Kick-off: two-armed test operator

We test vehicle controls and operator consoles in customers' halls, with equipment that we build ourselves. Long runs at steering wheels, levers and knobs wear people out and vary from person to person. We need a table-mounted humanoid torso: two seven-axis arms, two five-finger hands and a pan-tilt stereo head. We will build 60 a year. This is a premium tool. Dependable service outranks price, but tooling must still pay at that number.

**Work**
- Each arm carries 4 kg at the palm, beside the hand itself, at full stretch.
- The tool flange reaches 650 mm from the shoulder centre. Every arm joint turns at 120°/s or more. Repeatability is ±0.1 mm.
- The hand grips 0.85 kg, closes within 2 s and keeps its grip without power. It ends within 300 mm of the flange.
- The head turns 80° each way and nods 15° each way.

**Fit**
- Our tables have four holes for M10 bolts, 220 × 195 mm apart, reached only from below.
- The base with its connectors stays within 520 × 400 mm, the head within 800 mm of the table, and the whole within 65 kg.
- Our other tools need an ISO 9409-1-50-4-M6 face on each arm.
- A cabinet under the table supplies 48 V at 800 W, and 24 V.

**Safety and surroundings**
- It works indoors, IP20, beside people and without a fence. It must notice contact.
- Stops are category 1. No arm may fall when power fails, and a trapped person must be freed without the controller.
- Nothing on the arms may snag on a console.

**Service**
- On site, with hand tools, a technician changes a hand in ten minutes and can replace any arm joint's drive.

# The design

**1. The stretched arm sets the loads**

The palm's load acts 307 mm beyond the wrist bend, and the shoulder-to-wrist length is 560 mm. Four kilograms at 867 mm give 34 N·m at the shoulder. With estimated link masses, the hand and tool end add 14, the wrist housing 18, and the rest of the arm 19: 85 N·m at axis 2. The same sum gives 45 N·m at the elbow and 17 N·m at the wrist.

With both arms straight ahead, the torso would tip over its front edge with about 186 N·m, against at most 42 N·m from the body's weight. So it must be bolted down. Each rear bolt sees some 250 N.

**2. Pair the joints instead of housing each one**

Seven separate joint housings, with links between them, would need more castings and flanges. I alternate two kinds of link instead. A hollow L-bracket holds no drive. A pear-shaped housing holds two drives at right angles: a bend, and the roll that follows it. Axis 1 sits in a mount on the body.

A fork round each bend would support it on both sides, but would stop the arm from folding sideways past itself. The one-sided L allows ±105°, ±115° and ±110°. Its price is a tilting load on the output bearings.

Axis 1 points 43° forward and 18° up. Pointing straight sideways, the 105° shoulder bend would carry the upper arm only 15° past straight ahead. Turned forward, it passes by nearly 60°, so both hands can work at one wheel.

**3. Two drive sizes, no more**

| Axis | 1 | 2 | 3 | 4 | 5 | 6 | 7 |
|---|---|---|---|---|---|---|---|
| Needed, N·m | 81 | 85 | 44 | 45 | 17 | 17 | 1 |
| Rated, N·m | 87 | 87 | 48 | 48 | 48 | 48 | 48 |

Small drives throughout fail at axis 2. Large ones throughout add 0.685 kg a joint; the four at elbow and wrist alone would put at least 11 N·m more on axis 2, beyond its rating.

- **Motor and gear:** the large motor gives 0.75 N·m through 160:1, or 120 N·m before losses, so the gear must be 73% efficient to give the rated 87 N·m. The small one gives 0.54 × 120 = 65 N·m, which asks for 74%. The gear supplier must show both at the motor speeds for 120°/s, or the motors need more torque.
- **Reserve:** peak torque is 150 N·m. The 65 N·m left at axis 2 slow about 9 kg·m² (5.8 of arm and load, some 3 of the drive's own turning parts) from 120°/s in 0.3 s, inside the 0.5 s that the stop allows.
- **Bearing:** I estimate 192 N·m of tilt on axis 1 when axis 2 gives its peak, against 210 N·m specified. That gap is thin for estimated masses, so the sum has to be redone with weighed parts before release.
- **Structure:** twenty M3 screws at 2.2 kN, friction 0.15 and a 36 mm radius pass 238 N·m. Sixteen pass 156 N·m at the small joints, whose peak is 90 N·m.
- **Brakes:** 1.1 × 160 = 176 N·m and 0.8 × 120 = 96 N·m, about twice the static loads.

Each drive is a cartridge of strain-wave gear, frameless motor, brake and two encoders, built on the bench. Slim gear sets of these ratings have to be made to order.

**4. Cables through the middle of every joint**

Outside hoses would snag. A cable tube with a 12.5 mm bore turns with each output and keeps the harness off the motor shaft. Ten separate FEP cores run from board to board. Without a sheath they slide on each other, and half a turn in a tube about 95 mm long strains them by a few tenths of a percent. Ties or snap-in strain reliefs hold them at both ends of each tube. The four-pole power plug and the six-pole signal plug pass one after the other.

Each joint has its own drive board, so only supply and CAN bus run the arm's length. Motor current and the wind-up between the two encoders reveal contact.

**5. A column carries, a skin covers**

A load-bearing cast chest would need a large pattern and would bury the wiring. A 120 × 146 mm 6063 extrusion takes about 237 N·m from both arms at roughly 2 MPa, even beside its rear windows. Sand-cast A356 mounts hold axis 1. The head stands on the column by an aluminium bracket and post, so the printed chest carries neither head nor arms.

Both cameras sit on one 3 mm aluminium bar, 114 mm apart, which keeps them true to each other. A hollow-shaft servo pans the head and a smaller one tilts it.

**6. The hand carries its own drives**

Tendons from the forearm would have to be parted at every tool change. One drive for each of the twenty joints would not fit fingers 16 mm wide. Nine identical lead-screw drives, 11 × 16 × 26 mm and 45 N, lie in fingers, palm and wrist; steel links couple the remaining joints. The fine 0.5 mm lead is meant to hold a grip without current.

Finger parts are milled 7075, since their pins and stops are small and highly loaded. An open finger rests on a heel of its knuckle. Closing and spreading have no such stop: only the controls end these ranges, and the tips of middle and ring finger can run into each other. Stops for these ends, and ranges that keep the fingers apart, have to be worked out; the model has neither. The hand leaves the arm when two M3 screws are undone: two grooved lock halves clamp its cone flange, and spring contacts make the connection. Removing the changer as well exposes the ISO face.

**7. Stopping and getting free**

The cabinet first ramps the drives down, then cuts 48 V and the brakes' 24 V. Rockers in the bracket lids and rear hatch release single brakes without the controller. They lie below the surface, so a flat object cannot press them.

**Making it at 60 a year**

- **Plinth, mounts, brackets, pear housings:** sand-cast A356, machined at the joints. Patterns suit 60 to 120 of each; dies would not. Shapes need draft and cored rooms.
- **Chest, neck fork, covers, bracket lids, head shells:** sintered PA12, painted; no moulds. Screw posts are part of the print.
- **Visor:** printed resin.
- **Cartridge bodies, tubes, rings, tool hubs, collars, neck post, hand wrists and their lids:** turned 6061, with seats cut about one axis.
- **Changers and lock halves:** turned 7075.
- **Motor and thumb shafts:** turned 42CrMo4 with ground running surfaces.
- **Column:** sawn and milled extrusion. **Base plate, palms, neck bracket:** milled 6061.
- **Links:** laser-cut 301 spring steel, eyes reamed. **Hatch lid and camera bar:** laser-cut 5052.
- **Pads:** die-cut rubber; fingertips moulded. **Circuit boards:** FR4, etched and populated.
- **Bought:** gears, motors, brakes, encoders, bearings, seals, finger drives, servos, cameras, connectors and fasteners.

**Assembly and service**

1. Build and run in the cartridges; screw two into each pear housing.
2. Bolt column to base plate from below, then fit plinth, mounts and axis 1.
3. Fit neck bracket, flanks, breast panel, neck post and head. Wire the column, then fit the back shells.
4. Build each arm outward. At each joint, thread, tie and plug the harness, then close lids and cover.
5. Pin fingers to the palm, close the wrist, and clamp the hand on.
6. Set zeros, and test brakes and stop.

To replace a drive, open the covers, unplug it, pull back the harness, take off the next link and draw the cartridge out.

**Check against the brief**

| Target | Verdict |
|---|---|
| 4 kg at full stretch | To be weighed with the changed hand and collar: by estimate only 2 N·m are spare at axis 2, and 235 g more at the palm would use them up. Continuous heating to be tested |
| Reach 650 mm | Met: 280 + 280 + 175 = 735 mm |
| 120°/s | Met on ratings at axes 3 to 7, whose small drives allow about 177°/s at full torque. Not shown at axes 1 and 2: 250 W at 0.75 N·m are 3,183 rpm, or 119°/s through 160:1, so the motor supplier must confirm a higher speed at this torque; to be tested loaded |
| ±0.1 mm | To be tested; one 19-bit step is 0.01 mm at the palm |
| Grip 0.85 kg, held without power | Not shown, and to be tested; a base drive gives only about 3 N at a fingertip. Pinched between thumb and finger, 0.85 kg would need a friction of 8.3 / (2 × 3) = 1.4, more than rubber can be trusted to give; with the drives at their current limit, which doubles the force, it would be 0.7, which leaves rubber no reserve. Either a grip that cradles the object has to be worked out, or the finger drives must be stronger |
| Close in 2 s | Met on ratings: slowest motion 57° at 44°/s, 1.3 s |
| Hand within 300 mm | Met: 259.5 mm |
| Head ±80°, ±15° | Met: ±90°, ±20° |
| Table bolts, ISO face | Bolts met; ISO face missed: its threads and bore are to size, but it has no 63 mm outer rim to centre on, and its dowel stands 14 mm proud, so other tools need a deep hole for it. The collar needs that rim turned on its face, with its screw heads sunk below the rim's foot, and the dowel must be pressed into the changer instead, so that both come off together. The changer then needs a skirt over the step round the rim: 6 mm high, it would widen the gap under the lock halves from 3 to 9 mm, enough for a lever to catch in |
| Base 520 × 400 mm | Met: about 461 × 340 mm |
| Head below 800 mm | Met: 676 mm upright, about 693 mm nodded back |
| 65 kg | Estimated 57 kg; to be weighed |
| 48 V, 800 W | To be tested; the two 12 A arm fuses allow 1,152 W, so the controller must limit the sum |
| IP20 | To be tested; the hand's mechanisms are open |
| Contact, category 1 stop | To be tested |
| No fall without power | Met on brake ratings; to be tested on both arms with 4 kg at full stretch, before anyone works beside them |
| Freeing a person | Met for the arms while the cabinet's 24 V is alive, its key stands at service and someone holds its enabling button; missed in a total blackout, and for the hand, whose drives have no release. A helper must hold up a link that would sink onto the trapped person. A 24 V battery in the plinth must feed the rockers through a held button without a key, live only while the 48 V is off. Each finger drive needs a catch that parts rod from screw and opens by hand from outside; its fit has to be worked out with the supplier, and an opened hand drops its load. The model below still lacks the battery, these catches and the other changes I call for; all must be in it before it is released |
| No snagging | Met for the arms' cables, which run inside; open for the hollows between brackets and housings, which are over 30 mm wide and could take in a lever, so guards or barred paths have to be worked out; missed at the hand, where leads cross to thumb and fingers in the open. Elastic webs must cover these crossings on the palm side and behind the thumb, since ring and little finger stand too close for boots; the finger force they cost has to be tested |
| Hand change, drive replacement | Provided for; times to be tested |
| Long, dependable runs | Not shown; the life of gears, finger drives and twisted cores has to be worked out for the buyer's test cycles |
| Cost | Not costed; quotes must show that patterns and moulds pay at 60 a year |

Three weak spots stay open. The gear and finger-drive suppliers must confirm their ratings. A half-closed finger has no spring or clutch, so the arm's contact sensing must protect it. It has to act below 100 N on the tip, where the pin holes of thumb, ring and little finger yield; if it can't, the fingers need a clutch. And the arm carries far more than the fingers can grip, so heavy items need a fixed tool.

A fourth is graver: if only the controller limited the arm joints' travel, a fault could fold a link onto someone. So each drive board must carry a safety-rated monitor, independent of the controller, which watches the joint's position, speed and torque. The model has none yet. It must cut the motor and apply the brake before the link leaves its range or presses too hard, while the other joints ramp down. Its reaction time and the force of such a squeeze have to be measured.

design.py (build123d, millimetres) builds the pieces and their assembly, and ends with product, the parts list, where each made piece names the folder of its shop programs. Its other words: bodies: what moves as one, the first standing still; joins: how the copies of a body hold; joints: a tree, each at 0 in the pose drawn; stops: copies that meet at the end of a range; loops: pins that close a linkage; couples: gears, screws, belts and cables; cables: drawn only; order: each copy with the way it comes from, and how far; show: about six seconds of the product at work; stands: false if it is held, hung or bolted down; mounted: what a wall, door or bench holds; yearly: how many are made in a year; spec: the ratings, loads, sizes and flows of such a product; drives: what moves each axis; tools: tool points with their payload; tolerances: datums, sizes and fits that matter, by piece. Part 1 of 5:

FILE: design.py
"""Dual-arm torso: two seven-axis arms, two five-finger hands and a pan-tilt stereo head."""

import functools
import math
from bisect import bisect
from collections import defaultdict
from contextlib import contextmanager
from itertools import accumulate
from types import SimpleNamespace as Sizes

from build123d import *


PITCH = {1.6: 0.35, 2: 0.4, 2.5: 0.45, 3: 0.5, 4: 0.7, 5: 0.8, 6: 1, 8: 1.25, 10: 1.5}
CLEAR = {1.6: 1.8, 2: 2.4, 2.5: 2.9, 3: 3.4, 4: 4.5, 6: 6.6, 8: 9}
SLIP, PRESS, GLUE, BOND = 0.04, 0.02, 0.06, 0.16  # on the diameter; GLUE is for retaining compound, BOND for epoxy
PILOT = {2.2: 1.7, 2.9: 2.3}  # for thread-forming screws

# ---------------------------------------------------------------- arm
MOUNT = (170, -128, 457)  # middle of the first joint ring
RISE, SWEEP = 18, 43  # axis 1 points up and forward by these angles
SHOULDER, UPPER_ARM, FOREARM = 134, 280, 280
POSE = {"right": (-44, 23, 18, 23, -63, -92, 86), "left": (-12, 2, -16, 0, 7, -57, -68)}
LIMIT = (180, 105, 180, 115, 180, 110, 180)
SPEED = (120, 120, 120, 120, 180, 180, 180)
RING_W, RING_T, RUN_GAP = 8, 2, 0.5
WALL, SEAM, DRAFT = 4, 0.4, 1.2

# gear, spline: the unit's case and output; top, face: their heights; cup, nose: those of the cup's floor and of the boss that carries it; fix, turn: the bolt circles; can: the motor housing;
# torque, brake: N m at the motor; teeth: N m that the set is rated for, and its repeated peak
LARGE = Sizes(name="Large", size=25, ring=106, gear=96, spline=79, wave=61, top=22, face=38, cup=33.5, nose=43.5, fix=90, fix_at=range(15, 360, 30),
              turn=72, turn_at=[a for a in range(0, 360, 15) if a % 90], can=80, stator=68, rotor=40,
              ratio=160, torque=0.75, watts=250, brake=1.1, rated=87, peak=150, teeth=(87, 229), tilt=210, grams=(1100, 240, 70, 260))
SMALL = Sizes(name="Small", size=20, ring=88, gear=80, spline=65, wave=49, top=17, face=33, cup=28.5, nose=38.5, fix=74, fix_at=range(15, 360, 30),
              turn=59, turn_at=[a for a in range(0, 360, 18) if a % 90], can=62, stator=50, rotor=32,
              ratio=120, torque=0.54, watts=200, brake=0.8, rated=48, peak=90, teeth=(52, 113), tilt=140, grams=(650, 130, 35, 170))
# At full stretch, weight and payload ask 85 N m of a large drive and 45 of a small one; each brake holds twice that, and more than its motor's peak.
# If power fails on the way down, the brakes put 145 and 86 N m on the gears, which is less than the motors' peak.
# Weight and payload tilt axis 1 with 109 N m and axis 3 with 65, and with 192 and 118 when axis 2 gives its peak.
# The 20 or 16 screws of an output are class 12.9, drawn to 2.2 to 2.9 kN with 1.5 N m; at a friction of 0.15 they pass 238 and 156 N m at least.
BASE_FACE, TOP_FACE = 12, 6  # the output of a roll and of a bend joint, beyond the middle of its ring
# Heights in a cartridge, from the gear's mounting face toward the output
FLANGE_T, STEP_H, SEAT_T, WAVE_Z, HUB_D, HUB_TOP = 5, 1.5, 8, (9, 19), 31, 8
STATOR_Z, ROTOR_Z, CAN_END, PLATE_END, BRAKE_END = (-25, -2), (-23, -6), -27, -33, -46
DISC_END, SHAFT_END, SHAFT_NOSE, TUBE_END, READER_END, NOTCH_W, NOTCH_H = -39, -45, 27.5, -53, -55, 5, 7
BEARING, BEARING_SEAT, SHOULDERS, FRONT_BEARING, REAR_BEARING = (20, 27, 4), 27.02, (22.2, 24.5), -2, -32  # 6704; the outer rings are bonded under preload
TUBE_BEARING, TUBE_BEARING_Z, RING_FACE, RING_SEATS = (15, 21, 4), -49.5, -50.5, (14, 28)  # 6702; the seats of the output's and the motor's code ring
HUB_SEAL, NOSE_SEAL, NOSE_SEAL_Z, CORD = (20, 26, 4), (18, 24, 3), 24, 1  # lip seals on the motor shaft, and the O-ring under the gear
SPRING_ROOM, SPRING_FREE, SPRING_H = 0.5, 1.5, 0.7  # the wave spring's fitted and free height, and that at which it is drawn into its seat
ROTOR_SEAT, HUB_SEAT, SHAFT_BORE, TUBE_BORE, SNUG = 24, 19, 16, 12.5, 0.03  # SNUG: the play of a bonded seat that must run true
JOURNAL, SHAFT_HUB = BEARING[0] + 0.01, HUB_SEAT + 0.05  # ground; the hub seats are press fits
JOURNAL_BAND = [-0.008, 0.001]  # about the drawn size: 20 k5, which leaves the thin C3 bearings their play
TUBE_FLANGE = (28, 1.5)
KEEP_AT, CLOCK_AT, CLOCK_PIN, CLOCK_DEPTH, CASE_PIN_AT, CASE_PIN_Z = (0, 180), (270,), 3, 4.3, (90,), -10.5
CLOCK_GRIP, CLOCK_SLOT = 4, 0.4  # an output's dowel is pressed so deep into its link; in the gear the dowels stand in radial slots, so much longer than wide
STACK_AT, POST_AT, POST_CIRCLE, BOARD_GAP, COLUMN_SPACER, BRAKE_THREAD = (30, 150, 270), (90, 210, 330), 52, 14, 8, 9
BOARD_D, BOARD_HOLE, BOARD_T = 62, 16, 1.6
# A drive board's sockets open outward at its rim. The harness's stand in a row, each as x, pitch and poles; those of motor, reader, brake and release at the two sides
POWER_SOCKET, BUS_SOCKET, MOTOR_SOCKET, SOCKET_ROW, SOCKET_SIDE = (-7.7, 2, 4), (7.2, 1.5, 6), (0, 2, 6), 26, 28.5
BUS_CORES = {"STOP24": "orange", "GND": "black", "CAN_H": "yellow", "CAN_L": "green", "ENABLE24": "purple", "LOGIC24": "brown"}  # along x, in every socket on either side of a board
TIE_AT, TIE_IN, TIE_UP, TIE_FOOT, BUNDLE = 90, 7.5, 7.5, 1.5, 5.6  # a tie mount holds the harness so far inside its screw and above its seat
ROLL_CLOCK, ROLL_BRAKE = -60, 120  # turn a roll cartridge, and its brake by one screw further, so that their leads point toward the boards
LEAD_WAY, READER_SOCKET = 8, (19, 9, 2)  # width of a seat's channels for the leads; x and y of the socket's mouth on the reader's back, and its height

# Pear housings. side, neck: from the crossing of the axes to the two rings; seam: y and z of the cover's edge, and its corner; spacer: under the first board.
# Ribs run from the bend ring round to the neck: throat y, z; back y, z; half width; fullness at the back.
SHOULDER_PEAR = Sizes(name="Shoulder", bend=LARGE, roll=SMALL, side=63, neck=136, seam=(16, 56, 36), spacer=8, ribs=[
    (59, 53, 59, -53, 53, 2), (55, 54, 48, -56, 55, 2), (52, 57, 26, -61, 59, 2), (50, 62, -6, -62, 61, 2.1), (49, 67, -41, -50, 62, 2.2), (48, 73, -65, -17, 62, 2.3),
    (47, 80, -71, 24, 60, 2.3), (46, 89, -66, 62, 56, 2.2), (45, 102, -55, 92, 50, 2.1), (44, 117, -47, 114, 46, 2), (44, 132, -44, 132, 44, 2)])
ELBOW_PEAR = Sizes(name="Elbow", bend=SMALL, roll=SMALL, side=66, neck=122, seam=(20, 46, 34), spacer=16, ribs=[
    (62, 44, 62, -44, 44, 2), (57, 46, 51, -48, 47, 2), (52, 50, 28, -55, 52, 2), (50, 55, -5, -58, 55, 2.1), (48, 60, -40, -48, 56, 2.3), (47, 66, -64, -18, 56, 2.4),
    (46, 72, -69, 20, 55, 2.4), (45, 80, -65, 54, 53, 2.3), (45, 92, -53, 80, 48, 2.1), (44, 105, -46, 101, 45, 2), (44, 118, -44, 118, 44, 2)])
WRIST_PEAR = Sizes(name="Wrist", bend=SMALL, roll=SMALL, side=74, neck=122, seam=(20, 44, 34), spacer=22, ribs=[
    (70, 44, 70, -44, 44, 2), (62, 46, 56, -49, 47, 2), (55, 50, 31, -57, 53, 2), (51, 55, -4, -61, 57, 2.2), (49, 60, -43, -51, 58, 2.4), (47, 66, -69, -19, 58, 2.5),
    (46, 72, -75, 20, 57, 2.5), (45, 80, -72, 54, 54, 2.4), (45, 92, -55, 80, 48, 2.1), (44, 105, -46, 101, 45, 2), (44, 118, -44, 118, 44, 2)])
BROW, BROW_GAP, BROW_FLARE = (0, 0.3, 0.7, 1, 1.3, 1.5, 1.5, 1.5, 1, 0.3, 0), 6, 6  # the housing stands so far proud at each rib, beyond a crease that follows the cover's seam and widens to the sides
COVER_AT, COVER_POST, COVER_GRIP, SPOT_D, SPOT_DEPTH = (30, 150, 240, 300), 8.5, 44.5, 10, 1.5

# L-brackets. reach: from the roll ring to the bend axis; scoop, slope: radius and lean of the hollow side.
# Rows: z; y of the outer face, of the widest line and of the far side; fullness outside and inside.
SHOULDER_L = Sizes(name="Shoulder", pear=SHOULDER_PEAR, reach=SHOULDER, scoop=45, slope=6, wall=7, rows=[
    (4, 53, 0, -53, 2, 2), (16, 56, 3, -53, 2.1, 2.05), (28, 67, 18, -53, 2.4, 2.4), (42, 81, 50, -45, 3, 3), (58, 89, 72, -25, 3.5, 3), (76, 93, 80, -5, 4, 3)])
UPPER_L = Sizes(name="Upper arm", pear=ELBOW_PEAR, reach=UPPER_ARM - SHOULDER_PEAR.neck, scoop=60, slope=14, wall=5, rows=[
    (4, 44, 0, -44, 2, 2), (18, 47, 2, -44, 2.1, 2.05), (31, 57, 14, -44, 2.3, 2.4), (45, 72, 42, -40, 2.8, 3), (61, 84, 64, -20, 3.4, 3), (80, 91, 77, 0, 3.8, 3), (100, 94, 82, 10, 4, 3)])
FORE_L = Sizes(name="Forearm", pear=WRIST_PEAR, reach=FOREARM - ELBOW_PEAR.neck, scoop=75, slope=14, wall=WALL, rows=[
    (4, 44, 0, -44, 2, 2), (18, 47, 2, -44, 2.1, 2.05), (33, 59, 14, -44, 2.3, 2.4), (50, 76, 44, -40, 2.8, 3), (68, 90, 69, -20, 3.4, 3), (90, 99, 85, 0, 3.8, 3), (112, 102, 90, 10, 4, 3)])
BRACKETS = (SHOULDER_L, UPPER_L, FORE_L)
FLOOR_T, CAST_STOCK, WINDOW_RIM, LID_SCREW = 6, 2, 5, 16
DRUM_SEAM, DRUM_SEAM_Z, SEAM_SAW = (0.6, 0.8), 8, 32  # the fine line round a bracket's drum: width and depth, its height over the middle of the ring, and the saw on which it runs out
KNEE_RIBS, KNEE_RIB = (-18, 18), 7  # join the two walls of the knee beside the cable way
SWITCH_Y, SWITCH_SCREWS, SWITCH_TOP, SWITCH_DEPTH, SWITCH_WINDOW = -14, ((-10, -4), (10, -4)), 23, 5, (8, 3.5)
ROCKER_H, SWITCH_WELL, HATCH_WINDOW = 1.5, 3.8, (12, 4.5)  # a rocker lies 3.5 under a lid's face, in a well for a fingertip, and 1.5 under the hatch's

# Tool end, from the middle of the last ring. The face is ISO 9409-1-50-4-M6.
COLLAR_D, HUB_BAND, TOOL_FACE, COLLAR_CIRCLE, COLLAR_AT = 87, 10, 53, 72, (0, 90, 180, 270)
ISO_CIRCLE, ISO_PILOT, ISO_AT, ISO_PIN = 50, 31.5, (45, 135, 225, 315), 6
CHANGER_D, CHANGER_H, CHANGER_FACE, CHANGER_SEAT = 88, 17, 10, 3
CONE_D, CONE_NECK, CONE_RIM, CONE_ANGLE, SPIGOT_D, SPIGOT_H = 72, 65, 2.5, 15, 32, 3  # the flanges that the lock ring draws together, and their pilot
LOCK_BORE, LOCK_ROOT, LOCK_H, LOCK_GAP, LOCK_CIRCLE, LOCK_SEAT, LOCK_WELL, LOCK_DEPTH = 66, 74, 13.4, 1, 81, 8, 6, 8.5
CONTACT_D, CONTACT_H, CONTACT_FLANGE, CONTACT_PEG = 20, 10, (28, 2), (2, 12)  # the peg's diameter and radius
CONTACT_SOCKET = (12, 4, 2)  # keyed and latched, on the block's back
TOOL_LOOP = ((0, 23.5, 0), (7, 30, -95), (26, 7, -170), (23, -16, -205), (11, -23, -270))  # the slack between the hub's tie and that socket: x, y and heading

# ---------------------------------------------------------------- hand: drawn as a right hand, fingers along z, palm toward -y, thumb at +x
WRIST_D, WRIST_RIM, WRIST_TOP, LID_T, WRIST_FLOOR, WRIST_BORE = 88, 92, 40, 4, 3, 76
WRIST_RIBS, WRIST_SCREWS, WRIST_CIRCLE = [12 + 2.4 * k for k in range(10)], (55, 125, 225, 270), 82
WRIST_THREADS = sorted({*WRIST_SCREWS, *((180 - a) % 360 for a in WRIST_SCREWS)})  # one shell takes a right or a left lid
HAND_BOARD_D, HAND_BOARD_HOLE, HAND_POSTS, HAND_POST_CIRCLE, HAND_POST = 72, 13, (90, 210, 330), 56, 3
HAND_PLUGS, PLUG_CIRCLE, HAND_SUPPLY = (0, 30, 60, 120, 150, 180, 240, 270, 300), 62, 12  # the drives' sockets, and y of the supply's
PALM_Y = 13  # the plane of the knuckles lies so far behind the wrist's axis
JAW_Y, PLATE_Y, DISC_Y, BACK_Y, PIVOT_DROP, DISC_D, PLAY = 3.5, 6.5, 10.5, 14, 12, 21, 0.05
FINGERS = {  # x and z of the knuckle; first and second segment
    "index": (25, 142, 48, 26), "middle": (0, 142, 50, 32), "ring": (-22.5, 135, 50, 32), "little": (-44, 125.5, 45, 22), "thumb": (0, 62, 49, 30)}
FINGER_W, CHANNEL, TONGUE, SLIT, PIN, WEB_Y, TIP = 16, 12, 11.8, 4.4, 2, (9, 10.5), 18.5
SLIT_END, FORK_END = 2, 6
ROOT_STOP, MIDDLE_STOP, HEEL_R = 7, 6.5, 0.5  # the back of a first segment ends so far from its two joints; in an open finger the heels of knuckle and second segment bear on these ends
THUMB_BOSS, THUMB_BOSS_HOLES = (-4, -1.5, 9), (13, range(-10, 350, 60), 1.6)  # the round cheek at the thumb's root: y, z and radius; circle, angles and size of its holes
DISC_HOLES, DISC_SLOTS, DISC_RECESS = (13, (30, 150, 270), 2.2), (8.5, (45, 108), 27, 1.6), 1.5  # on a knuckle's disc: circle, angles, size; radius, starts, sweep, width; their depth
BASE_FLEX, CURL, TIP_FLEX, END_FLEX, OPPOSE, SPREAD = 46, 56, 76, 80, 57, 33
RING_REST, THUMB_REST = 24, 62  # when open, ring and little finger lean toward the palm, and the thumb outward, by these angles
CRANK, TIP_LEVER, BASE_LEVER, SPREAD_LEVER, THUMB_LEVER, TAILS = 6, 6, 9.5, 8, 9, {"ring": 16, "little": 8}
# Each drive's rod turns a crank through a short link, which leans 12 degrees at most: the rod's distance from the joint, the crank's radius and its swing
TIP_CRANK, BASE_CRANK, SPREAD_CRANK, OPPOSING_CRANK = (TIP_LEVER, 7, TIP_FLEX), (-BASE_LEVER, -10, BASE_FLEX), (SPREAD_LEVER, 8.2, SPREAD), (THUMB_LEVER, 9.6, OPPOSE)
DRIVE_LINK, CRANK_LEAD = 5, 3  # the link's length, and the angle by which the swing is set away from the drive to even out the torque
# Lead-screw drive: a 10 x 16 motor of 0.9 mN m with its encoder lies beside the rod, and turns a 0.5 lead through 16:1: 45 N, twice that at the current limit, and 7 mm/s
DRIVE = Sizes(w=11, long=26, near=3, far=13, rod=4, guide=21, reach=23, holes=(3, 23), pair=(-3.3, 3.3), tip_gap=11.3, base_gap=11, spread_gap=12.5, opposing_gap=11.5, speed=7)
LINK_T, LINK_W, LINK_EYE, LINK_X = 1, 3.6, 4.6, FINGER_W / 2 + 0.1
# Thumb, ring and little finger have a stout curl link on each side. The pair carries up to 12.6 times a push on the tip: it buckles at 115 N there, and its pins' holes yield at 100 N
STOUT_T, CURL_PIN, CURL_PIN_L = 1.5, 2.5, 8
FINGER_TORQUE, BASE_TORQUE = 0.25, 0.3  # N m
PAYLOAD = 4  # kg that the arm carries beside hand and changer: the 5 kg of its flange. The fingers alone grip 0.85 kg, and their screws hold that without current
# A ball link spreads the index: from an arm of the little knuckle (radius, angle, faces) to the index knuckle's tail (x and z from its pivot)
SPREAD_ARM, ARM_Y, INDEX_TAIL, BALL, BALL_NECK = (29, -22), (-2.5, 1.4), (-24, -42), 4, 3.5
WING_AXIS, WING_PIN, WING_LUGS, PALM_LUGS = (-18.5, -6), 5, ((48, 54), (86, 92)), ((54.1, 60), (80, 85.9))
THUMB_AXIS, THUMB_OUT, THUMB_CRANK = (15, -30), 10, 11
THUMB_SHAFT, THUMB_BUSH, THUMB_PLAY, THUMB_SOCKET, LEVER_T = 6, (10, 12, 14), 0.3, 10, 5  # the bush's diameter, length and flange, and the shaft's end play in it
FOOT_SCREWS, PALM_SCREWS, WING_SCREWS = ((-3, 3), (8, 9), (19, 3)), ((-2, 64), (27.5, 80)), ((-33, 68), (-46, 92))
# Opposition, spread, thumb, index base and tip, middle base and tip, ring, little.
GRIP = {"right": dict(oppose=15, spread=2, thumb=34, index=(3, 27), middle=(1, 22), ring=49, little=55),
        "left": dict(oppose=23, spread=25, thumb=1, index=(1, 20), middle=(18, 13), ring=9, little=16)}

# ---------------------------------------------------------------- body
PLATE, PLATE_CORNER = (426, 340, 20), 4
EDGE_BREAK = 0.4  # the chamfer round the base plate and the hatch lid
TABLE_BOLTS = [(x, y) for x in (-110, 110) for y in (-70, 125)]  # M10
COLUMN, COLUMN_Y, COLUMN_TOP, COLUMN_WALL = (120, 146), -25, 500, (10, 5)
COLUMN_BOLTS = [(x, COLUMN_Y + y) for x in (-50, 50) for y in (-63, 63)]
COLUMN_WINDOWS, WINDOW_W, WINDOW_R, COLUMN_WAY, COLUMN_THREAD = ((140, 290), (330, 470)), 72, 10, 60, 22
HORN_FLANGE, HORN_BOLTS, HORN_DOWELS, HORN_PIN, HORN_BORE = 14, [(x, y) for x in (-62, 62) for y in (-28, 28)], ((-62, 0), (62, 0)), 6, 96
COLUMN_BOARDS = (430, 350)  # heights of the two boards of axis 1, which face the upper window
# Chest rows: z, half width, front y, back y
CHEST = [(160, 127, -109, 72, 3), (200, 143, -121, 76, 3), (240, 162, -133, 81, 3), (290, 178, -144, 86, 3), (345, 187, -150, 88, 3), (400, 182, -146, 86, 3), (460, 165, -132, 78, 2.9),
         (505, 141, -112, 68, 2.8), (535, 114, -93, 48, 2.7), (550, 86, -72, 26, 2.6), (556, 48, -48, 2, 2.5)]
STUB, STUB_BLEND = [(-16, 58), (-30, 60), (-50, 66), (-75, 77), (-100, 88)], 25  # along axis 1, radius; its blend into the chest
CHEST_LINE = [(0, 214), (28, 217), (66, 254), (96, 290), (108, 333), (102, 374), (82, 420), (59, 476), (55, 518), (74, 553), (100, 580)]
LINE_W, SHELL, CHEST_SEAM = 8, 3, -18
BREAST_POSTS, BACK_POSTS, SEAM_POSTS = ((-25, 283), (25, 283), (-28, 460), (28, 460)), ((25, 300), (25, 482)), ((172, 310), (116, 520))  # a 300 screwdriver reaches the breast's screws through the column
NECK_Y, NECK_D, NECK_SEAM, PAN_DECK, PAN_FACE, TILT_Z, TILT_R, TONGUE_W = -154, 62, 550, 534, 541, 581, 20, 38
NECK = [(436, 38, -116, -48, 2), (465, 37, -138, -66, 2), (490, 35, -159, -88, 2), (512, 33, -176, -108, 2), (532, 31, -184, -120, 2), (NECK_SEAM, NECK_D / 2, NECK_Y - NECK_D / 2, NECK_Y + NECK_D / 2, 2)]
# The head stands on the column by a bracket and a post, and the neck's shell only covers them
NECK_SHELF, NECK_FOOT, NECK_HALF, NECK_FLANGE, NECK_BOLTS, NECK_DOWELS, NECK_WAY = 503, 474, 15, (26, 6), ((21, 493),), ((21, 481),), (9, -122)
NECK_POST, POST_FLOOR, POST_WAY, POST_BOLTS, POST_DOWELS, PAN_BODY, PAN_FLANGE, PAN_CIRCLE = 38, 6, 12.5, ((10, -150),), ((9, -142.5),), 32, 46, 39
HEAD_RIM, EYE_X, EYE_Z, LENS_D = 653, 57, 635, 26
THROAT, THROAT_Z = (26, 7, 9), 597  # the slot in the front of the head's knuckle: width, height and depth
BOWL = [(TILT_Z + TILT_R + 1, 36, -222, -120, 2.2), (606, 56, -235, -115, 2.2), (615, 76, -247, -111, 2.2), (627, 91, -255, -109, 2.2), (640, 101, -260, -108, 2.2), (HEAD_RIM, 105, -261, -107, 2.2)]
DOME = [(HEAD_RIM, 108, -264, -104, 2.2), (658, 104, -260, -107, 2.2), (666, 86, -247, -119, 2.2), (673, 56, -226, -140, 2.1), (676, 22, -200, -166, 2)]
VISOR = [(-280, 608), (-214, 608), (-170, 634), (-170, 660), (-280, 660)]
VISOR_FOCUS, EYE_ROUND = 730, 0.6  # the seam's faces lean toward a point at this height, and the rims of the lens holes are rounded
DOME_POSTS, CAMERA_EARS, CAMERA_SEAT = ((-48, -142), (48, -142), (0, -205)), ((-19, -186), (19, -186)), 632
BAR_T, BAR_Y, BAR_END, BAR_NOTCH, BAR_POSTS = 3, (-191, -160), 81, (15, -171), ((-28, -184), (28, -184), (0, -166))
PLINTH_W, FOOT_W, SHELF, APRON, PLINTH_WALL = 418, 70, 164, 52, 5
PLINTH_SIDE = [(-165, 20, 0), (168, 20, 0), (139, 238, 24), (66, 232, 30), (-62, 134, 20), (-154, 46, 10)]  # y, z
PLINTH_FRONT = [(-102, 20, 0), (0, 20, 0), (0, SHELF, 0), (-104, SHELF - 14, 14)]
FOOT_POSTS = [(x, y, h) for x in (-194, -154, 154, 194) for y, h in ((-140, 45), (-84, 105))]
SOCKETS, TERMINAL = ((105, 200), (105, 160), (105, 120)), (118, 178)  # y, z on the two sides
TERMINAL_SCREWS = (-36, 36)
HATCH, HATCH_Z, HATCH_LAP, HATCH_T = (320, 100), 130, 15, 3  # the opening in the back, its height over the rim, and its lid


# ---------------------------------------------------------------- smooth bodies
def outline(throat, back, half, full_throat, full_back, mid=0.5, draft=0):
    """Half a section, on the +x side, that runs from the throat point to the back point (y, z) and is widest at mid. Fullness 2 is an ellipse, 4 a rounded box.
    draft: by this angle the throat side falls away from the middle."""
    a, b = Vector(0, *throat), Vector(0, *back)
    centre, side = a + (b - a) * mid, []
    for end, full, turns in ((a, full_throat, range(100)), (b, full_back, range(100, -1, -1))):
        across = 2 + (full - 2) * max(1, half / (end - centre).length)
        side += [centre + (end - centre) * max(math.cos(t), 0) ** (2 / full) + Vector(half * math.sin(t) ** (2 / across), 0, 0) for t in (k * math.pi / 200 for k in turns)]
    fall = (b - a).normalized() * math.tan(math.radians(draft))
    side = [p + fall * p.X for p in side]
    legs = [q - p for p, q in zip(side, side[1:])]
    run = [0, *accumulate(leg.length + half * 0.3 * math.radians(leg.get_angle(legs[max(k - 1, 0)])) for k, leg in enumerate(legs))]
    spots = [(bisect(run, s := run[-1] * k / 16) - 1, s) for k in range(1, 16)]
    inner = [side[i] + legs[i] * ((s - run[i]) / (run[i + 1] - run[i])) for i, s in spots]
    points = [a, *inner, b]
    ends = [(fall + (1, 0, 0)) * (inner[0] - a).length, Vector(-(inner[-1] - b).length, 0, 0)]
    return Edge.make_spline(points, ends, parameters=list(range(17)), scale=False)


def even(rows, count):
    """Rows at even steps, on curves that pass through the given ones and never overshoot them."""
    steps = [max(math.dist(a[:2], b[:2]), math.dist(a[2:4], b[2:4]), abs(a[4] - b[4])) for a, b in zip(rows, rows[1:])]
    rates = [[(v - u) / h for u, v in zip(a, b)] for a, b, h in zip(rows, rows[1:], steps)]
    slopes = [rates[0], *([2 * p * q / (p + q) if p * q > 0 else 0 for p, q in zip(a, b)] for a, b in zip(rates, rates[1:])), rates[-1]]
    out = []
    for i in range(count):
        s, k = i * sum(steps) / (count - 1), 0
        while k < len(steps) - 1 and s > steps[k]:
            s, k = s - steps[k], k + 1
        t, h = s / steps[k], steps[k]
        out.append([(1 + 2 * t) * (1 - t) ** 2 * a + t * (1 - t) ** 2 * h * p + t * t * (3 - 2 * t) * b + t * t * (t - 1) * h * q for a, b, p, q in zip(rows[k], rows[k + 1], slopes[k], slopes[k + 1])])
    return out


def skinned(ribs, count):
    half = Shell.make_loft([Wire([outline(r[:2], r[2:4], *r[4:])]) for r in even(ribs, count)]).face()
    return [half, half.mirror(Plane.YZ)]


def closed(faces):
    """The solid that these faces bound, with flat ends where they are open."""
    shell = Shell(faces)
    edges = [e for f in shell.faces() for e in f.edges()]
    rims = Wire.combine([e for e in shell.edges() if sum(e.is_same(o) for o in edges) == 1])
    return Solid(Shell([*shell.faces(), *(Face(w) for w in rims)])).fix()


def lofted(ribs, count=20):
    """A smooth solid through ribs (throat y, z, back y, z, half width, fullness at throat and back, place of the widest line)."""
    return closed(skinned(ribs, count))


def inset(ribs, wall):
    """The ribs of the room that a wall of this thickness leaves."""
    out = []
    for k, r in enumerate(ribs):
        p, q = ribs[max(k - 1, 0)], ribs[min(k + 1, len(ribs) - 1)]
        way, ends = (Vector(*r[2:4]) - Vector(*r[:2])).normalized(), []
        for i, sign in ((0, 1), (2, -1)):
            along = (Vector(*q[i:i + 2]) - Vector(*p[i:i + 2])).normalized()
            ends += tuple(Vector(*r[i:i + 2]) + way * (sign * wall / max(along.cross(way).length, 0.35)))[:2]
        step = abs((Vector(q[0] + q[2] - p[0] - p[2], q[1] + q[3] - p[1] - p[3]) / 2).cross(way).Z)
        out.append((*ends, r[4] - wall * min(math.hypot(1, (q[4] - p[4]) / step), 3), *r[5:]))
    return out


def stacked(rows):
    """Ribs for level rows (z, half width, front y, back y, fullness)."""
    return [(back, z, front, z, half, full, full, 0.5) for z, half, front, back, full in rows]


# ---------------------------------------------------------------- features
def rod(d, z0, z1):
    return Solid.make_cylinder(d / 2, z1 - z0, Plane((0, 0, z0)))


def block(x0, x1, y0, y1, z0, z1):
    return Solid.make_box(x1 - x0, y1 - y0, z1 - z0, Plane((x0, y0, z0)))


def cut(*solids):
    add(solids, mode=Mode.SUBTRACT)


def polar(circle, angles, z=0):
    """Places on a bolt circle of this diameter."""
    return [Pos(circle / 2 * math.cos(math.radians(a)), circle / 2 * math.sin(math.radians(a)), z) for a in angles]


def chamfered(profile):
    """The points of a profile whose corners (r, z, c) are broken by c."""
    out = []
    for k, p in enumerate(profile):
        here = Vector(*p[:2])
        near = (profile[k - 1], profile[(k + 1) % len(profile)])
        out += [tuple(here + (Vector(*q[:2]) - here).normalized() * p[2])[:2] for q in near] if len(p) > 2 else [p]
    return out


def turned(profile):
    with BuildPart() as part:
        with BuildSketch(Plane.XZ):
            with BuildLine():
                Polyline(*chamfered(profile), close=True)
            make_face()
        revolve(axis=Axis.Z)
    return part.part


def sleeve(outer, inner, z0, z1, *edge):
    """A plain ring; edge: the chamfer on its four corners."""
    return turned([(inner / 2, z0, *edge), (outer / 2, z0, *edge), (outer / 2, z1, *edge), (inner / 2, z1, *edge)])


@functools.cache
def tapped(d, depth):
    """A blind thread from z = 0 downward, with the rest of its core hole."""
    core, end = (d - PITCH[d]) / 2, -depth - 3 * PITCH[d]
    return turned([(0, 0), (d / 2, 0), (d / 2, -depth), (core, -depth), (core, end), (0, end)])


def counterbored(d, well, seat, reach, clear=None):
    """A screw's way: a well from z = reach down to the head's seat at z = 0, and the clearance hole to z = -seat."""
    r = (clear or CLEAR[d]) / 2
    return turned([(0, reach), (well / 2, reach), (well / 2, 0), (r, 0), (r, -seat), (0, -seat)])


def belt(wheels):
    """The face inside a belt that runs anticlockwise round wheels (x, y, r). A negative r is a hollow, 0 a corner."""
    runs = []
    for (ax, ay, ar), (bx, by, br) in zip(wheels, [*wheels[1:], wheels[0]]):
        way = math.atan2(by - ay, bx - ax) + math.asin((ar - br) / math.hypot(bx - ax, by - ay))
        out = Vector(math.sin(way), -math.cos(way))
        runs.append((Vector(ax, ay) + out * ar, Vector(bx, by) + out * br))
    edges = []
    for (a, b), (c, _) in zip(runs, [*runs[1:], runs[0]]):
        edges += [Edge.make_line(a, b), *([Edge.make_tangent_arc(b, b - a, c)] if (c - b).length > 1e-6 else [])]
    return Face(Wire(edges))


def across(face, x0, x1):
    """A face drawn in (y, z), extruded along x."""
    return Solid.extrude(Plane.YZ.offset(x0) * face, (x1 - x0, 0, 0))


def through(face, y0, y1):
    """A face drawn in (x, z), extruded along y."""
    return Solid.extrude(Plane.XZ.offset(-y0) * face, (0, y1 - y0, 0))


def upright(face, z0, z1):
    return Solid.extrude(Pos(0, 0, z0) * face, (0, 0, z1 - z0))


def slot(a, b, width):
    return belt([(*a, width / 2), (*b, width / 2)])


def rounded_box(x0, x1, y0, y1, r):
    return belt([(x0 + r, y0 + r, r), (x1 - r, y0 + r, r), (x1 - r, y1 - r, r), (x0 + r, y1 - r, r)])


def drafted(z0, z1):
    """All between two levels at a casting's parting, x = 0; both faces lean in from there."""
    lean = 120 * math.tan(math.radians(DRAFT))
    return through(belt([(0, z0, 0), (120, z0 + lean, 0), (120, z1 - lean, 0), (0, z1, 0), (-120, z1 - lean, 0), (-120, z0 + lean, 0)]), -200, 200)


def largest(shape):
    return shape.solids().sort_by(SortBy.VOLUME)[-1]


def mirrored(shape):
    with BuildPart() as part:
        add(shape)
        mirror(about=Plane.YZ, mode=Mode.REPLACE)
    return part.part


TO_X, TO_Y, FROM_X, FROM_Y, DOWN = Rot(0, 90, 0), Rot(-90, 0, 0), Rot(0, -90, 0), Rot(90, 0, 0), Rot(180, 0, 0)  # turn +z that way


# ---------------------------------------------------------------- drive cartridge
def motor_housing_profile(j):
    seat, step, seal, lip = FRONT_BEARING + BEARING[2] + SPRING_ROOM, (gear_recess(j) - SLIP) / 2, HUB_TOP - HUB_SEAL[2], SHOULDERS[1] / 2
    return [(j.stator / 2, CAN_END, 0.5), (j.can / 2, CAN_END, 0.5), (j.can / 2, -FLANGE_T), ((j.gear - SLIP) / 2, -FLANGE_T, 0.5), ((j.gear - SLIP) / 2, 0, 0.3), (step, 0), (step, STEP_H, 0.4),
            (HUB_D / 2, STEP_H), (HUB_D / 2, HUB_TOP, 0.5), (HUB_SEAL[1] / 2, HUB_TOP, 0.4), (HUB_SEAL[1] / 2, seal), (lip, seal), (lip, seat), (BEARING_SEAT / 2, seat),
            (BEARING_SEAT / 2, STATOR_Z[1], 0.3), (j.stator / 2, STATOR_Z[1])]


def gear_recess(j):
    return j.wave + 5


def floor_way(j):
    """The hole in the floor that is screwed to a gear's output."""
    return j.turn - 10


def stack_circle(j):
    return (j.can + j.stator) / 2


def motor_housing(j):
    """Holds the stator, the front bearing and its seal; its step centres the gear, its flange centres the cartridge in the link, and a dowel clocks all three."""
    with BuildPart() as part:
        add(turned(motor_housing_profile(j)))
        with Locations(polar(j.fix, j.fix_at)):
            cut(rod(CLEAR[3], -FLANGE_T, 0))
        with Locations(polar(j.fix, KEEP_AT)):
            cut(rod(3, -FLANGE_T, 0))
        with Locations(polar(j.fix, CASE_PIN_AT)):
            cut(rod(CLOCK_PIN - PRESS, -FLANGE_T, 0))
        with Locations(polar(stack_circle(j), STACK_AT, CAN_END)):
            cut(DOWN * tapped(3, 7.5))
        cut(block(j.stator / 2 - 3, j.can, -NOTCH_W / 2, NOTCH_W / 2, CAN_END, CAN_END + NOTCH_H))  # way for the motor leads
    return part.part


def make_large_motor_housing():
    return motor_housing(LARGE)


def make_small_motor_housing():
    return motor_housing(SMALL)


def rear_plate_profile(j):
    return [(SHOULDERS[1] / 2, PLATE_END), (j.can / 2, PLATE_END, 0.5), (j.can / 2, CAN_END, 0.3), ((j.stator - SLIP) / 2, CAN_END), ((j.stator - SLIP) / 2, CAN_END + 1.5, 0.4),
            (BEARING_SEAT / 2, CAN_END + 1.5, 0.5), (BEARING_SEAT / 2, REAR_BEARING), (SHOULDERS[1] / 2, REAR_BEARING)]


def rear_plate(j):
    with BuildPart() as part:
        add(turned(rear_plate_profile(j)))
        with Locations(polar(stack_circle(j), STACK_AT)):
            cut(rod(CLEAR[3], PLATE_END, CAN_END))
    return part.part


def make_large_rear_plate():
    return rear_plate(LARGE)


def make_small_rear_plate():
    return rear_plate(SMALL)


def motor_shaft_profile(stock=0):
    hub, journal, nose, seat, shoulder = SHAFT_HUB / 2 + stock, JOURNAL / 2 + stock, NOSE_SEAL[0] / 2 + stock, (ROTOR_SEAT - GLUE) / 2, SHOULDERS[0] / 2
    return [(SHAFT_BORE / 2, SHAFT_END), (hub, SHAFT_END, 0.4), (hub, PLATE_END), (journal, PLATE_END, 0.2), (journal, REAR_BEARING + BEARING[2]), (shoulder, REAR_BEARING + BEARING[2]),
            (shoulder, ROTOR_Z[0] - 1), (seat, ROTOR_Z[0] - 1, 0.5), (seat, ROTOR_Z[1]), (seat + 1, ROTOR_Z[1]), (seat + 1, ROTOR_Z[1] + 2), (shoulder, ROTOR_Z[1] + 2), (shoulder, FRONT_BEARING),
            (journal, FRONT_BEARING), (journal, WAVE_Z[0], 0.2), (hub, WAVE_Z[0]), (hub, WAVE_Z[1], 0.3), (nose, WAVE_Z[1]), (nose, SHAFT_NOSE, 0.4), (SHAFT_BORE / 2, SHAFT_NOSE)]


def make_motor_shaft():
    """Hollow; carries the wave generator, two 6704 bearings, the rotor, the brake disc and the encoder hub. A lip seal runs on it at each side of the gear's grease."""
    return turned(motor_shaft_profile())


def encoder_hub_profile():
    bore, seat, spigot, flange, top = (SHAFT_HUB + SNUG) / 2, (TUBE_BEARING[1] + SNUG) / 2, (RING_SEATS[1] - SNUG) / 2, BRAKE_END - 1, TUBE_BEARING_Z + TUBE_BEARING[2]
    return [(bore, DISC_END, 0.3), (bore, top), (seat, top), (seat, TUBE_BEARING_Z, 0.3), (spigot - 1, TUBE_BEARING_Z), (spigot - 1, RING_FACE - 1), (spigot, RING_FACE - 1, 0.3),
            (spigot, TUBE_BEARING_Z), (spigot + 3, TUBE_BEARING_Z), (spigot + 3, flange, 0.3), (seat + 1.5, flange), (seat + 1.5, DISC_END, 0.3)]


def make_encoder_hub():
    """Bonded on the shaft's end; carries the motor's code ring, and the bearing that holds the cable tube true beside the output's code ring."""
    return turned(encoder_hub_profile())


def cable_tube_profile(j):
    (d, t), pilot, shank, seat, bore = TUBE_FLANGE, (NOSE_SEAL[1] - SNUG) / 2, (TUBE_BEARING[0] - SNUG) / 2, (RING_SEATS[0] - SNUG) / 2, TUBE_BORE / 2
    return [(bore, TUBE_END, 0.3), (seat, TUBE_END, 0.2), (seat, RING_FACE), (shank, RING_FACE, 0.2), (shank, SHAFT_NOSE + 0.5), (pilot, SHAFT_NOSE + 0.5, 0.4), (pilot, j.nose), (d / 2, j.nose),
            (d / 2, j.nose + t, 0.3), (bore, j.nose + t, 1.5)]


def cable_tube(j):
    """Turns with the output, shields the harness from the motor shaft and carries the output's code ring. Its bore passes the harness's plugs, one after the other."""
    return turned(cable_tube_profile(j))


def make_large_cable_tube():
    return cable_tube(LARGE)


def make_small_cable_tube():
    return cable_tube(SMALL)


def shaft_seal(d, outer, width):
    """Its lip is drawn into the shaft."""
    return turned([(d / 2 + 0.7, 0), (outer / 2, 0, 0.3), (outer / 2, width), (d / 2 + 0.7, width), (d / 2 - 0.1, width / 2)])


def ring_bore(j):
    return gear_recess(j) + 4


def o_ring(j):
    with BuildPart() as part:
        Torus((ring_bore(j) + CORD) / 2, CORD / 2)
    return part.part


def thin_bearing(size, outer):
    """One ring of a ball bearing, with half of the balls' room."""
    d, big, width = size
    middle = (d + big) / 2
    return sleeve(big, middle + 0.2, 0, width, 0.2) if outer else sleeve(middle - 0.2, d, 0, width, 0.2)


def tie_mount():
    """Stands on z = 0 about its screw, with its tie drawn shut round the harness."""
    with BuildPart() as part:
        add([upright(slot((0, 0), (1 - TIE_IN, 0), 7), 0, TIE_FOOT), block(-TIE_IN - 2, 2 - TIE_IN, -2.5, 2.5, 0, TIE_UP - BUNDLE / 2 - 0.2)])
        add(Pos(-TIE_IN, 0, TIE_UP) * TO_X * sleeve(BUNDLE + 1.6, BUNDLE, -1.25, 1.25))
        cut(rod(3.2, 0, TIE_FOOT))
    return part.part


def tie_place(circle, angle, z):
    return Rot(0, 0, angle) * Pos(circle / 2, 0, z)


def strain_relief():
    """Split; closes round the harness and snaps into a board's middle hole."""
    r, bore = BOARD_HOLE / 2, BUNDLE / 2 - 0.1
    return turned([(bore, -BOARD_T - 2), (r - 0.3, -BOARD_T - 2), (r + 0.5, -BOARD_T), (r, -BOARD_T), (r, 0), (r + 1.2, 0), (r + 1.2, 1.2, 0.4), (bore, 1.2, 0.6)])


def joint_ring_profile(j):
    bore = (j.ring + BOND) / 2 - RING_T
    return [(bore, -RING_W / 2, 0.5), (j.ring / 2, -RING_W / 2, 0.3), (j.ring / 2, RING_W / 2 - RUN_GAP, 0.3), (bore, RING_W / 2 - RUN_GAP)]


def make_large_joint_ring():
    return turned(joint_ring_profile(LARGE))


def make_small_joint_ring():
    return turned(joint_ring_profile(SMALL))


def make_drive_board():
    with BuildPart() as part:
        with BuildSketch():
            Circle(BOARD_D / 2)
            Circle(BOARD_HOLE / 2, mode=Mode.SUBTRACT)
            with Locations(polar(POST_CIRCLE, [-a for a in POST_AT])):
                Circle(1.6, mode=Mode.SUBTRACT)
        extrude(amount=BOARD_T)
    return part.part


def gear_race(j, r):
    """The groove of the crossed rollers, from below."""
    z = (WAVE_Z[0] + 2 + j.top) / 2
    return [(r, z - 2.5), (r + 2.5, z), (r, z + 2.5)]


def clock_slot(z0, z1):
    """Its flanks clock the gear on a dowel, and leave the centring to the pilot."""
    return upright(slot((0, -CLOCK_SLOT / 2), (0, CLOCK_SLOT / 2), CLOCK_PIN + SNUG), z0, z1)


def gear_case(j):
    """Circular spline and outer ring of the crossed-roller bearing, with the O-ring's groove. The bearing has its own lip seal."""
    race, teeth, recess = j.spline / 2 + 0.03, j.wave / 2 + 1.2, gear_recess(j) / 2
    with BuildPart() as part:
        add(turned([(recess, 0, 0.3), ((j.gear - SLIP) / 2, 0, 0.3), ((j.gear - SLIP) / 2, j.top), (race, j.top), *gear_race(j, race)[::-1], (race, WAVE_Z[0] + 1), (teeth, WAVE_Z[0] + 1),
                    (teeth, STEP_H + 0.5), (recess, STEP_H + 0.5)]))
        with Locations(polar(j.fix, [*j.fix_at, *KEEP_AT])):
            cut(rod(CLEAR[3], 0, j.top))
        with Locations(polar(j.fix, CASE_PIN_AT)):
            cut(clock_slot(0, j.top))
        cut(sleeve(ring_bore(j) + 2.7 * CORD, ring_bore(j), 0, 0.8 * CORD))
    return part.part


def gear_output(j):
    """Flexspline cup and inner ring of the bearing. The boss that joins them stands in the link's floor, and a neck reaches back into the cup for the shaft's seal."""
    race, cup, bore, neck = (j.spline - SLIP) / 2, j.wave / 2 + 0.1, NOSE_SEAL[1] / 2, NOSE_SEAL_Z - 1
    skirt, hub, boss = WAVE_Z[0] + 1.5, round(j.wave / 3), floor_way(j) / 2 - 2.5
    with BuildPart() as part:
        add(turned([(cup, STEP_H + 1), (cup + 1, STEP_H + 1), (cup + 1, skirt - 0.5), (cup + 0.5, skirt), (cup + 0.5, j.cup + 0.5), (hub, j.cup + 0.5), (hub, j.cup + 1), (cup + 1.1, j.cup + 1),
                    (cup + 1.1, skirt), (race, skirt), *gear_race(j, race), (race, j.face, 0.4), (boss, j.face), (boss, j.nose, 0.5), (bore, j.nose, 0.3),
                    (bore, NOSE_SEAL_Z), (bore - 1.5, NOSE_SEAL_Z), (bore - 1.5, neck), (bore + 3, neck), (bore + 3, j.cup), (cup, j.cup)]))
        with Locations(polar(j.turn, j.turn_at, j.face)):
            cut(rod(3, -8, 0))
        with Locations(polar(j.turn, CLOCK_AT, j.face)):
            cut(clock_slot(-CLOCK_DEPTH, 0))
    return part.part


def wave_generator(j):
    """Dished, so that it clears the front bearing."""
    (z0, z1), dish = WAVE_Z, HUB_D / 2 + 0.7
    return turned([(HUB_SEAT / 2, z0, 0.1), (dish, z0), (dish, STEP_H + 1), (j.wave / 2, STEP_H + 1), (j.wave / 2, z0 + 1), (dish + 2, z0 + 3), (13, z0 + 3), (13, z1), (HUB_SEAT / 2, z1)])


def stator(j):
    r, bore, (z0, z1) = (j.stator - GLUE) / 2, j.rotor / 2 + 0.5, STATOR_Z
    return turned([(bore + 1, z0), (r, z0, 0.5), (r, z1, 0.5), (bore + 1, z1), (bore, ROTOR_Z[1]), (bore, ROTOR_Z[0])])


def brake_body(j):
    with BuildPart() as part:
        add(turned([(13, BRAKE_END), (j.can / 2, BRAKE_END), (j.can / 2, PLATE_END), (13, PLATE_END), (13, PLATE_END - 1.9), (22, PLATE_END - 1.9), (22, PLATE_END - 4.1), (13, PLATE_END - 4.1)]))
        with Locations(polar(stack_circle(j), STACK_AT)):
            cut(rod(CLEAR[3], BRAKE_END, PLATE_END))
        with Locations(polar(POST_CIRCLE, POST_AT)):
            cut(rod(3, BRAKE_END, BRAKE_END + BRAKE_THREAD))
    return part.part


def brake_disc():
    bore, hub = HUB_SEAT / 2, 12
    return turned([(bore, PLATE_END, 0.1), (hub, PLATE_END), (hub, PLATE_END - 2), (21.5, PLATE_END - 2), (21.5, PLATE_END - 4), (hub, PLATE_END - 4), (hub, DISC_END), (bore, DISC_END)])


def encoder_reader():
    """Its play on the screws only shifts the zero, which is set on the finished arm. Its lead is plugged on the back, and so passes the seat within the cartridge's outline."""
    x, y, high = READER_SOCKET
    with BuildPart() as part:
        add([sleeve(60, BOARD_HOLE, READER_END, READER_END + BOARD_T), block(x - 4, x, y - 4.5, y + 4.5, READER_END - high, READER_END)])
        with Locations(polar(POST_CIRCLE, POST_AT)):
            add(rod(6, READER_END, BRAKE_END))
            cut(rod(3.2, READER_END, BRAKE_END))
    return part.part


# ---------------------------------------------------------------- pear housings
def bend_frame(p):
    """The middle of a housing's bend ring; z points to the bracket."""
    return Pos(0, p.side, 0) * TO_Y


def roll_frame(p):
    return Pos(0, 0, p.neck)


def bend_depth(j):
    """A cartridge's mounting face lies so far behind the middle of its ring."""
    return j.face - TOP_FACE


def roll_depth(j):
    return j.face - BASE_FACE


def pear_skin(p, wall=0):
    ribs = [(*r[:5], 2, r[5], 0.5) for r in p.ribs]
    return lofted(inset(ribs, wall) if wall else ribs, 22)


def pear_room(p):
    """The cored room, which stops behind the two cartridge seats."""
    boss = FLANGE_T + SEAT_T
    return pear_skin(p, WALL).cut(block(-90, 90, p.side - bend_depth(p.bend) - boss, 100, -90, p.bend.gear / 2 + WALL), block(-90, 90, -100, 100, p.neck - roll_depth(p.roll) - boss, 160))


def pear_opening(p, gap=0, draft=0):
    """The quarter that the cover closes. Its edge is milled; the casting has stock on it, with draft from the parting."""
    y, z, r = p.seam
    with BuildPart() as part:
        extrude(Plane.YZ * belt([(-80, -70, 20), (y - gap - 20, -70, 20), (y - r, z - r, r - gap), (-80, z - gap - 20, 20)]), 75, both=True, taper=-draft)
    return part.part


def pear_brow(p):
    """The housing's outside: fuller than the cover at the back and the sides, and stepped down to it along the crease."""
    ribs = []
    for (y0, z0, y1, z1, half, full), proud in zip(p.ribs, BROW):
        out = Vector(y1 - y0, z1 - z0).normalized() * proud
        ribs.append((y0, z0, y1 + out.X, z1 + out.Y, half + proud, 2, full, 0.5))
    return lofted(ribs, 22) - (pear_opening(p, -BROW_GAP, BROW_FLARE) - pear_skin(p))


def seat_way(j, depth, brake=0):
    """The cored way for the motor housing, with one channel for the motor's leads and one for the brake's; both leave 7 or more for the leads' bend. brake: how far the brake is turned."""
    z0, z1 = -depth - FLANGE_T - SEAT_T - 2, -depth
    channel = upright(slot((0, 0), ((j.gear - LEAD_WAY) / 2 - 1, 0), LEAD_WAY), z0, z1)
    return rod(j.can + 3, z0, z1) + channel + Rot(0, 0, 180 + brake) * channel

def seat(j, depth, brake=0):
    """The bore for a cartridge, about the middle of its ring."""
    floor, top = -depth - FLANGE_T, RING_W / 2 - 1
    return turned([(0, floor), (j.gear / 2, floor), (j.gear / 2, top - 0.4), (j.gear / 2 + 0.4, top), (0, top)]) + seat_way(j, depth, brake)


def pear_seats(p):
    """For each cartridge: the frame of its ring, its size, its depth, the angles of its threads, and the turn of its brake."""
    return [(bend_frame(p), p.bend, bend_depth(p.bend), [*p.bend.fix_at, *COVER_AT], 0), (roll_frame(p) * Rot(0, 0, ROLL_CLOCK), p.roll, roll_depth(p.roll), p.roll.fix_at, ROLL_BRAKE)]


def spigot(j):
    return turned([(0, -RING_W), (j.ring / 2 - RING_T, -RING_W), (j.ring / 2 - RING_T, RING_W / 2 - 1, 0.4), (0, RING_W / 2 - 1)])


def pear_housing(p):
    with BuildPart() as part:
        add(pear_brow(p))
        cut(pear_room(p))
        cut(pear_opening(p))
        for at, j, depth, angles, brake in pear_seats(p):
            add(at * spigot(j))
            cut(at * seat(j, depth, brake))
            with Locations([at * hole for hole in polar(j.fix, angles, -depth - FLANGE_T)]):
                cut(rod(3, -SEAT_T - 0.5, 0))
            with Locations([at * hole for hole in polar(j.fix, CASE_PIN_AT, -depth - FLANGE_T)]):
                cut(rod(CLOCK_PIN + SNUG, -SEAT_T - 0.5, 0))
        with Locations(cover_posts(p)):
            cut(rod(SPOT_D, 0, SPOT_DEPTH + 0.5))
    return part.part


def cover_posts(p):
    """Where the cover's posts bear on spot faces in the back of the bend seat."""
    return [bend_frame(p) * at * DOWN for at in polar(p.bend.fix, COVER_AT, SPOT_DEPTH - bend_depth(p.bend) - FLANGE_T - SEAT_T)]


def pear_cover(p):
    with BuildPart() as part:
        add(pear_skin(p))
        cut(pear_skin(p, SHELL).cut(*(at * rod(COVER_POST, 0, 120) for at in cover_posts(p))))
        add(pear_opening(p, SEAM), mode=Mode.INTERSECT)
        with Locations(cover_posts(p)):
            add(rod(COVER_POST - 1, 0, COVER_GRIP - 10))
            cut(Pos(0, 0, COVER_GRIP) * counterbored(3, 6.2, COVER_GRIP, 80))
    return part.part


def make_shoulder_housing():
    return pear_housing(SHOULDER_PEAR)


def make_elbow_housing():
    return pear_housing(ELBOW_PEAR)


def make_wrist_housing():
    return pear_housing(WRIST_PEAR)


def make_shoulder_cover():
    return pear_cover(SHOULDER_PEAR)


def make_elbow_cover():
    return pear_cover(ELBOW_PEAR)


def make_wrist_cover():
    return pear_cover(WRIST_PEAR)


# ---------------------------------------------------------------- L-brackets
def top_frame(b):
    return Pos(0, 0, b.reach) * bend_frame(b.pear)


def bracket_horn(b, wall=0, draft=0):
    """The bracket before it is scooped: a loft from the roll ring to the bend axis, whose last section is swung round that axis."""
    rows = [*b.rows, *((z, *b.rows[-1][1:]) for z in (b.reach - 12, b.reach))]
    ribs = [(out, z, far, z, b.pear.bend.ring / 2, full, back, (out - mid) / (out - far), 1.25 * draft * (full > 2.2)) for z, out, mid, far, full, back in rows]
    faces = skinned(inset(ribs, wall) if wall else ribs, 20)
    last = faces[0].edges().sort_by(Axis.Z)[-1]
    return closed([*faces, Face.revolve(last, 180, Axis((0, 0, b.reach), (0, -1, 0)))])


def scoop_centre(b):
    return Vector(b.pear.side + RING_W / 2 - b.scoop, b.reach - b.pear.bend.ring / 2)


def scoop(b, wall=0, draft=0):
    """What is taken from the inside of the L."""
    centre, r = scoop_centre(b), b.scoop + wall
    foot = centre + Vector(0, -r).rotate(Axis.Z, b.slope)
    far = foot + Vector(-120, 0).rotate(Axis.Z, b.slope)
    with BuildPart() as part:
        extrude(Plane.YZ * belt([(far.X, far.Y, 0), (centre.X, centre.Y, r), (centre.X + r, 260, 0), (far.X, 260, 0)]), 70, both=True, taper=-draft)
    return part.part


def bracket_room(b):
    """The cored cable way between the two floors."""
    j, floor = b.pear.bend, FLOOR_T + CAST_STOCK
    ribs = [block(x - KNEE_RIB / 2, x + KNEE_RIB / 2, j.turn / 2 + 9, 110, 0, b.reach - j.turn / 2 - 9) for x in KNEE_RIBS]
    return bracket_horn(b, b.wall).cut(scoop(b, b.wall)).cut(block(-70, 70, -70, 110, -10, BASE_FACE + floor), block(-70, 70, -70, b.pear.side + TOP_FACE + floor, b.reach - j.turn / 2 - 8, 260), *ribs)


def window_size(b):
    return b.pear.bend.turn + 2 * WINDOW_RIM


def inner_window(b, gap=0):
    """Both windows are milled true to the floors on which their lids stand."""
    return rod(window_size(b) - 2 * gap, BASE_FACE + FLOOR_T + CAST_STOCK, 70)


def outer_window(b, gap=0):
    return top_frame(b) * rod(window_size(b) - 2 * gap, TOP_FACE + FLOOR_T + CAST_STOCK, 50)


def floor_bore(j, face):
    """Pilot for the gear's output, cable way and the seat for the screw heads."""
    top = face + FLOOR_T
    return turned([(0, RING_W / 2), (j.spline / 2 + 0.4, RING_W / 2), (j.spline / 2, RING_W / 2 + 0.4), (j.spline / 2, face), (floor_way(j) / 2, face), (floor_way(j) / 2, top),
                   (j.turn / 2 + 4, top), (j.turn / 2 + 4, top + 4), (0, top + 4)])


def drum_seam(j):
    (wide, deep), z = DRUM_SEAM, DRUM_SEAM_Z
    root = j.ring - 2 * deep
    return (sleeve(root + SEAM_SAW, root, z, z + wide) & block(-90, 90, -90, 0, 0, 20)).fuse(*(at * rod(SEAM_SAW, z, z + wide) for at in polar(root + SEAM_SAW, (0, 180))))


def bracket(b):
    j = b.pear.bend
    with BuildPart() as part:
        add(bracket_horn(b, draft=DRAFT))
        cut(scoop(b))
        cut(bracket_room(b))
        cut(inner_window(b), outer_window(b), top_frame(b) * drum_seam(j))
        for at, face in ((Location(), BASE_FACE), (top_frame(b), TOP_FACE)):
            cut(at * floor_bore(j, face))
            with Locations([at * hole for hole in polar(j.turn, j.turn_at, face)]):
                cut(rod(CLEAR[3], 0, FLOOR_T))
            with Locations([at * hole for hole in polar(j.turn, CLOCK_AT, face)]):
                cut(rod(CLOCK_PIN - PRESS, 0, FLOOR_T))
            with Locations([at * hole for hole in polar(j.turn, (0, 180), face)]):
                cut(rod(2.5, 0, FLOOR_T))
            with Locations(at * tie_place(j.turn, TIE_AT, face)):
                cut(rod(3, 0, FLOOR_T))
    return part.part


def lid_posts(j, face):
    return polar(j.turn, (0, 180), face + FLOOR_T)


def inner_lid(b):
    """Closes the hollow side over the screws of the roll joint."""
    posts = lid_posts(b.pear.bend, BASE_FACE)
    with BuildPart() as part:
        add(inner_window(b, SEAM))
        add(scoop(b, SHELL), mode=Mode.INTERSECT)
        with Locations(posts):
            add(rod(7.5, 0, 30))
        cut(scoop(b))
        with Locations(posts):
            cut(Pos(0, 0, LID_SCREW - 5) * counterbored(2.5, 5, LID_SCREW, 30))
    return part.part


def switch_frame(b):
    return top_frame(b) * Pos(0, 0, b.rows[-1][1] - b.pear.side - SWITCH_TOP - SWITCH_DEPTH)


def outer_lid(b):
    """Closes the outside over the screws of the bend joint, and carries the rocker that releases the brake of that joint or of the next."""
    at, posts = switch_frame(b), [top_frame(b) * p for p in lid_posts(b.pear.bend, TOP_FACE)]
    pad = at * block(-17, 17, SWITCH_Y - 8, SWITCH_Y + 14, SWITCH_TOP, 40)
    with BuildPart() as part:
        add(bracket_horn(b))
        cut(bracket_horn(b, SHELL).cut(pad, *(p * rod(7.5, 0, 30) for p in posts)))
        add(outer_window(b, SEAM), mode=Mode.INTERSECT)
        with Locations(posts):
            add(rod(7, 0, 8))
            cut(Pos(0, 0, LID_SCREW - 5) * counterbored(2.5, 5, LID_SCREW, 30))
        with Locations(at * Pos(0, SWITCH_Y, 0)):
            cut(upright(rounded_box(-15, 15, -6, 6, 2), SWITCH_TOP + SWITCH_DEPTH - SWITCH_WELL, 40), upright(belt(switch_wheels(SWITCH_WINDOW)), 10, 40))
        with Locations([at * Pos(x, y, SWITCH_TOP + 2) for x, y in SWITCH_SCREWS]):
            cut(counterbored(2, 4.2, 3, 10))
    return part.part


def release_switch():
    with BuildPart() as part:
        add([block(-13, 13, SWITCH_Y - 5, SWITCH_Y + 13, SWITCH_TOP - 5, SWITCH_TOP), block(-7.7, 7.7, SWITCH_Y - 3.2, SWITCH_Y + 3.2, SWITCH_TOP, SWITCH_TOP + ROCKER_H)])
        with Locations(*SWITCH_SCREWS):
            cut(rod(2, SWITCH_TOP - 5, SWITCH_TOP))
    return part.part


def make_shoulder_bracket():
    return bracket(SHOULDER_L)


def make_upper_arm_bracket():
    return bracket(UPPER_L)


def make_forearm_bracket():
    return bracket(FORE_L)


def make_shoulder_inner_lid():
    return inner_lid(SHOULDER_L)


def make_upper_arm_inner_lid():
    return inner_lid(UPPER_L)


def make_forearm_inner_lid():
    return inner_lid(FORE_L)


def make_shoulder_outer_lid():
    return outer_lid(SHOULDER_L)


def make_upper_arm_outer_lid():
    return outer_lid(UPPER_L)
